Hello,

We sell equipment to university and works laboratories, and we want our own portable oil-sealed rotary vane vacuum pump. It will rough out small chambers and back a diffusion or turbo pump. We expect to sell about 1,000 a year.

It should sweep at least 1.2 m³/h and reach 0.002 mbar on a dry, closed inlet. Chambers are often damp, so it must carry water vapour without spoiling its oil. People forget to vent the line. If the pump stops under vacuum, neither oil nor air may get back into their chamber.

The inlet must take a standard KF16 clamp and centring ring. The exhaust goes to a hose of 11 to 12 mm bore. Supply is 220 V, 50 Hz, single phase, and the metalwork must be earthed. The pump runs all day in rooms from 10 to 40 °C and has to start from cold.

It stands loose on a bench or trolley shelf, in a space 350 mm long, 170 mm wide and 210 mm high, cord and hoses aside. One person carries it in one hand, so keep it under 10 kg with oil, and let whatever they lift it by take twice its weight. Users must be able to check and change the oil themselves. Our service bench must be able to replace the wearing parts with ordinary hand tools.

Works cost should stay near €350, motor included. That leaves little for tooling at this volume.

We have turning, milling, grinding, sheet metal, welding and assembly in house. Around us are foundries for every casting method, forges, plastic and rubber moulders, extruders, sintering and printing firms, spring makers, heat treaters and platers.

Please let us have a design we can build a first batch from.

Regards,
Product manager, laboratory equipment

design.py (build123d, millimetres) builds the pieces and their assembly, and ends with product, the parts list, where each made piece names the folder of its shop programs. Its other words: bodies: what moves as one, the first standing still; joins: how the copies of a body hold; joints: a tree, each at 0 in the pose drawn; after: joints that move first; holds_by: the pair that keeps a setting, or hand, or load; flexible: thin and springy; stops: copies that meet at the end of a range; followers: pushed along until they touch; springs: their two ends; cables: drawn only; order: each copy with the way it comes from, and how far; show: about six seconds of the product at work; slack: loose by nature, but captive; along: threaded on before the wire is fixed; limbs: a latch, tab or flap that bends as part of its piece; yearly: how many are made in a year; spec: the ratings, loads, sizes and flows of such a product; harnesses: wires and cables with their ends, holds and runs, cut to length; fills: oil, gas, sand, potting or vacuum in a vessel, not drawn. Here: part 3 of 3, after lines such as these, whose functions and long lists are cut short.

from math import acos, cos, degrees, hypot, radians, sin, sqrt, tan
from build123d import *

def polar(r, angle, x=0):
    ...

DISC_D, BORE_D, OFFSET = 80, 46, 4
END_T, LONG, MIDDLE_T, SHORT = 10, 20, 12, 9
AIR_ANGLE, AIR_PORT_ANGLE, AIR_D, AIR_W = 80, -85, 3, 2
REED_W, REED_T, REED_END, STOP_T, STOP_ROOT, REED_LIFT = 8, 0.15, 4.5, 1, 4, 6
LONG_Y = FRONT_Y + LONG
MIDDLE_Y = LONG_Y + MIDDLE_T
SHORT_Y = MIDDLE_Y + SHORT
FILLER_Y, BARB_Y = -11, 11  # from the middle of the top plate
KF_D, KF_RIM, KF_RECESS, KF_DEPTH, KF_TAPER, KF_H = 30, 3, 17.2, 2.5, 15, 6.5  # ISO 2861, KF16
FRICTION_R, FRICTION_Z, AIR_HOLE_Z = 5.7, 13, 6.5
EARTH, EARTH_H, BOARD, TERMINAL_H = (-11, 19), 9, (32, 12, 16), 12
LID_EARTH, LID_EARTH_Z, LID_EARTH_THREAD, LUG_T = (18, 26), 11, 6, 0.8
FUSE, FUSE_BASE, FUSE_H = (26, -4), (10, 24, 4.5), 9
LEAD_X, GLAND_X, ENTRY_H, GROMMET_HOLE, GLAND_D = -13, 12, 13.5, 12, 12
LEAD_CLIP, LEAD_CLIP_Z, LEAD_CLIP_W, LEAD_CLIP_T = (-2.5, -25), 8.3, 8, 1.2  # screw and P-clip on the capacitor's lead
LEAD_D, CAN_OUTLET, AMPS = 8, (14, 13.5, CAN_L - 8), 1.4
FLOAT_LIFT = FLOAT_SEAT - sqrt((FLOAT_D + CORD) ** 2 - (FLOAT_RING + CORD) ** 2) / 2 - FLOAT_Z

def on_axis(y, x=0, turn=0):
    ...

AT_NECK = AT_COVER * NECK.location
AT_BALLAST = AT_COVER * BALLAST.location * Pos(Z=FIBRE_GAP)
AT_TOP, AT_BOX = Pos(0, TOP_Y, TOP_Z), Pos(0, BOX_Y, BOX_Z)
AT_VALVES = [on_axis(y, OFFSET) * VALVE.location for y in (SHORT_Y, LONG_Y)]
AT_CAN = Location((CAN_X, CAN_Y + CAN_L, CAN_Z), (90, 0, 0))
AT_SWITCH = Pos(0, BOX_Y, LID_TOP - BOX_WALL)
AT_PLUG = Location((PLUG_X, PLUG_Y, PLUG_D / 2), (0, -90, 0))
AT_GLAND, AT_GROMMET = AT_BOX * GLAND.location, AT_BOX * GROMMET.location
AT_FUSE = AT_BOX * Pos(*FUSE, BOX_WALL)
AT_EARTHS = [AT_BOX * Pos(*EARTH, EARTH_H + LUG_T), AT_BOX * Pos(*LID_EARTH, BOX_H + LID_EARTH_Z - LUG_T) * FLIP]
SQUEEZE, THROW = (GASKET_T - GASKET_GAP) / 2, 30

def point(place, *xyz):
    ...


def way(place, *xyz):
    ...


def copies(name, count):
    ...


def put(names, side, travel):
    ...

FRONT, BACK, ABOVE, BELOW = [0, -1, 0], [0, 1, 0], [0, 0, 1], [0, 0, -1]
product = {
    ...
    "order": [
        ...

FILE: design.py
        put("@lid", ABOVE, 40), put(copies("Lid screw", 2), ABOVE, 35),
    ],
    "harnesses": [
        {"name": "Mains", "after": "Mains plug-1",  # the 2 m cord is drawn short
         "ends": {"plug": {"on": "Mains plug-1", "by": "mould", "at": point(AT_PLUG, 0, 0, 0), "out": [1, 0, 0]},
                  "strip": {"by": "strip", "at": point(AT_GLAND, 0, 0, -9), "along": way(AT_GLAND, 0, 0, -1)},
                  "earth": {"on": "Earth screw-1", "by": "ring M4", "at": point(AT_BOX, *EARTH, EARTH_H), "out": [-1, 0, 0]},
                  "lid": {"on": "Earth screw-2", "by": "ring M4", "at": point(AT_EARTHS[1], 0, 0, -LUG_T), "out": [-1, 0, 0], "row": BELOW},
                  "feed": {"on": "Fuse holder-1", "by": "solder", "at": point(AT_FUSE, 0, FUSE_BASE[1] / 2, 7), "out": BACK},
                  "fused": {"on": "Fuse holder-1", "by": "solder", "at": point(AT_FUSE, 0, -FUSE_BASE[1] / 2, 7), "out": FRONT},
                  "line": {"on": "Switch-1", "by": "screw", "at": point(AT_SWITCH, 4, -13, -8), "out": FRONT},
                  "load": {"on": "Switch-1", "by": "screw", "at": point(AT_SWITCH, -4, -13, -8), "out": FRONT},
                  "U1": {"on": "Motor-1", "by": "screw", "at": point(AT_BOX, -BOARD[0] / 2, 0, TERMINAL_H), "out": [-1, 0, 0]},
                  "U2": {"on": "Motor-1", "by": "screw", "at": point(AT_BOX, 6, BOARD[1] / 2, TERMINAL_H), "out": BACK}},
         "holds": {"gland": {"by": "Cord gland-1", "at": point(AT_GLAND, 0, 0, 13), "along": way(AT_GLAND, 0, 0, -1)}},
         "runs": [["plug", 333, [95, 312, 8], [118, 275, 6], [96, 244, 37], [70, 240, 94], [42, 242, 138], "gland", 22, "strip"],
                  ["strip", 23, "U2"],
                  ["strip", 92, point(AT_BOX, 9, 14, 22), point(AT_BOX, -8, 8, 23), point(AT_BOX, -28, 9, 27), "earth"],
                  ["earth", 75, point(AT_BOX, -28, 27, 22), point(AT_BOX, -15, 28, 33), "lid"],
                  ["strip", 27, "feed"], ["fused", 70, point(AT_BOX, 27, -28, 26), "line"],
                  ["load", 75, point(AT_BOX, -18, -27, 24), point(AT_BOX, -29, -10, 16), "U1"]],
         "cables": [{"kind": "3x0.75 grey mains cable", "d": 6.5, "from": "plug", "to": "strip",
                     "cores": [["L", "1", "1", "brown", AMPS], ["N", "2", "2", "blue", AMPS], ["PE", "3", "3", "green-yellow"]]}],
         "wires": [["L", "strip.1", "feed.1", "0.75 mm2 brown", AMPS], ["LF", "fused.1", "line.1", "0.75 mm2 brown", AMPS],
                   ["U1", "load.1", "U1.1", "0.75 mm2 black", AMPS], ["N", "strip.2", "U2.1", "0.75 mm2 blue", AMPS],
                   ["PE", "strip.3", "earth.1", "0.75 mm2 green-yellow"], ["PE", "earth.1", "lid.1", "0.75 mm2 green-yellow"]]},
        {"name": "Capacitor lead", "after": "Lead clip-1",
         "ends": {"can": {"on": "Capacitor-1", "by": "mould", "at": point(AT_CAN, *CAN_OUTLET), "out": [1, 0, 0]},
                  "Z": {"on": "Motor-1", "by": "screw", "at": point(AT_BOX, LEAD_X, -BOARD[1] / 2, ENTRY_H), "out": FRONT,
                        "row": [1, 0, 0], "pitch": 5}},
         "holds": {"grommet": {"by": "Grommet-1", "at": point(AT_GROMMET, 0, 0, -2), "along": way(AT_GROMMET, 0, 0, -1)},
                   "clip": {"by": "Lead clip-1", "at": point(AT_BOX, LEAD_X, LEAD_CLIP[1], ENTRY_H), "along": BACK}},
         "runs": [["can", 57, "grommet", 11, "clip", 17, "Z"]],
         "cables": [{"kind": "2x1 black rubber cable", "d": LEAD_D, "from": "can", "to": "Z",
                     "cores": [["U1", "1", "1", "brown", AMPS / 2], ["Z1", "2", "2", "blue", AMPS / 2]]}]},
    ],
    "show": [{"move": {"switch": THROW}, "seconds": 0.5}, {"move": {"drive": 720}, "seconds": 2, "steady": True},
             {"move": {"drive": 1440, "ballast": 540}, "seconds": 2, "steady": True},
             {"move": {"drive": 2160, "ballast": 0}, "seconds": 2, "steady": True}],
    "fills": [{"in": "Oil case-1", "of": "mineral oil", "litres": 0.15}],  # ISO VG 32, to the upper half of the sight glass
    "spec": {
        "mates": [["Inlet flange-1", "KF16 flange", point(AT_NECK, 0, 0, KF_H), ABOVE]],
        "vacuum": ["Inlet flange-1", "Front cover-1", "Front plate-1", "Long stator-1", "Middle plate-1", "Short stator-1", "Rear plate-1",
                   "Long rotor-1", "Short rotor-1", *copies("Long vane", 2), *copies("Short vane", 2), *copies("Vane spring", 3),
                   "Inlet screen-1", "Flange ring-1", "Float ball-1", "Float ring-1", "Inlet port ring-1", "Air port ring-1",
                   *copies("Stator ring", 4), "Ballast body-1", "Sealing washer-1", "Check ball-1", "Check spring-1"],
        "wetted": ["Oil case-1", "Front cover-1", "Front plate-1", "Long stator-1", "Middle plate-1", "Short stator-1", "Rear plate-1",
                   "Top plate-1", "Baffle-1", "Mist filter-1", "Hose barb-1", "Filler plug-1", "Drain plug-1", "Plug seal-1",
                   "Sight glass-1", "Glass ring-1", "Shaft seal-1", "Cover gasket-1", "Top gasket-1",
                   *copies("Valve reed", 2), *copies("Valve stop", 2)],  # screws and washers are left out
        "meets": ["air", "water vapour", "mineral oil"],
        "mbar": 0.002, "range_c": [10, 40], "rpm": 1400, "volts": 220, "watts": 305, "ip": 40, "grams": 8300,  # the input is 305 VA
        "loads": [{"on": "Handle-1", "newtons": 170, "way": ABOVE}, {"joint": "drive", "newton_metres": 0.82}],
        "flows": [
            {"of": "air", "bar": 1, "in": point(AT_NECK, 0, 0, 3), "out": point(on_axis(LONG_Y - LONG / 2), 0, 21, 0),
             "open": {"drive": 30, "float": 0}, "shut": {"drive": 30, "float": FLOAT_LIFT}},
            {"of": "air", "bar": 1, "in": point(on_axis(LONG_Y - LONG / 2), 0, -21, 0), "out": point(on_axis(SHORT_Y - SHORT / 2), *polar(20, 125), 0),
             "open": {"drive": 45}},
            {"of": "air", "bar": 0.1, "in": point(AT_VALVES[0], 0, 0, -5), "out": point(AT_TOP, 0, BARB_Y, 28),
             "open": {"exhaust": REED_LIFT}, "shut": {"exhaust": 0}},
            {"of": "air", "bar": 1, "in": point(AT_BALLAST, 0, 5, AIR_HOLE_Z), "out": point(on_axis(MIDDLE_Y + 1, OFFSET), *polar(25, AIR_PORT_ANGLE), 0),
             "open": {"ballast": 540, "check": -1}, "shut": {"ballast": 0, "check": -1}}],
    },
}
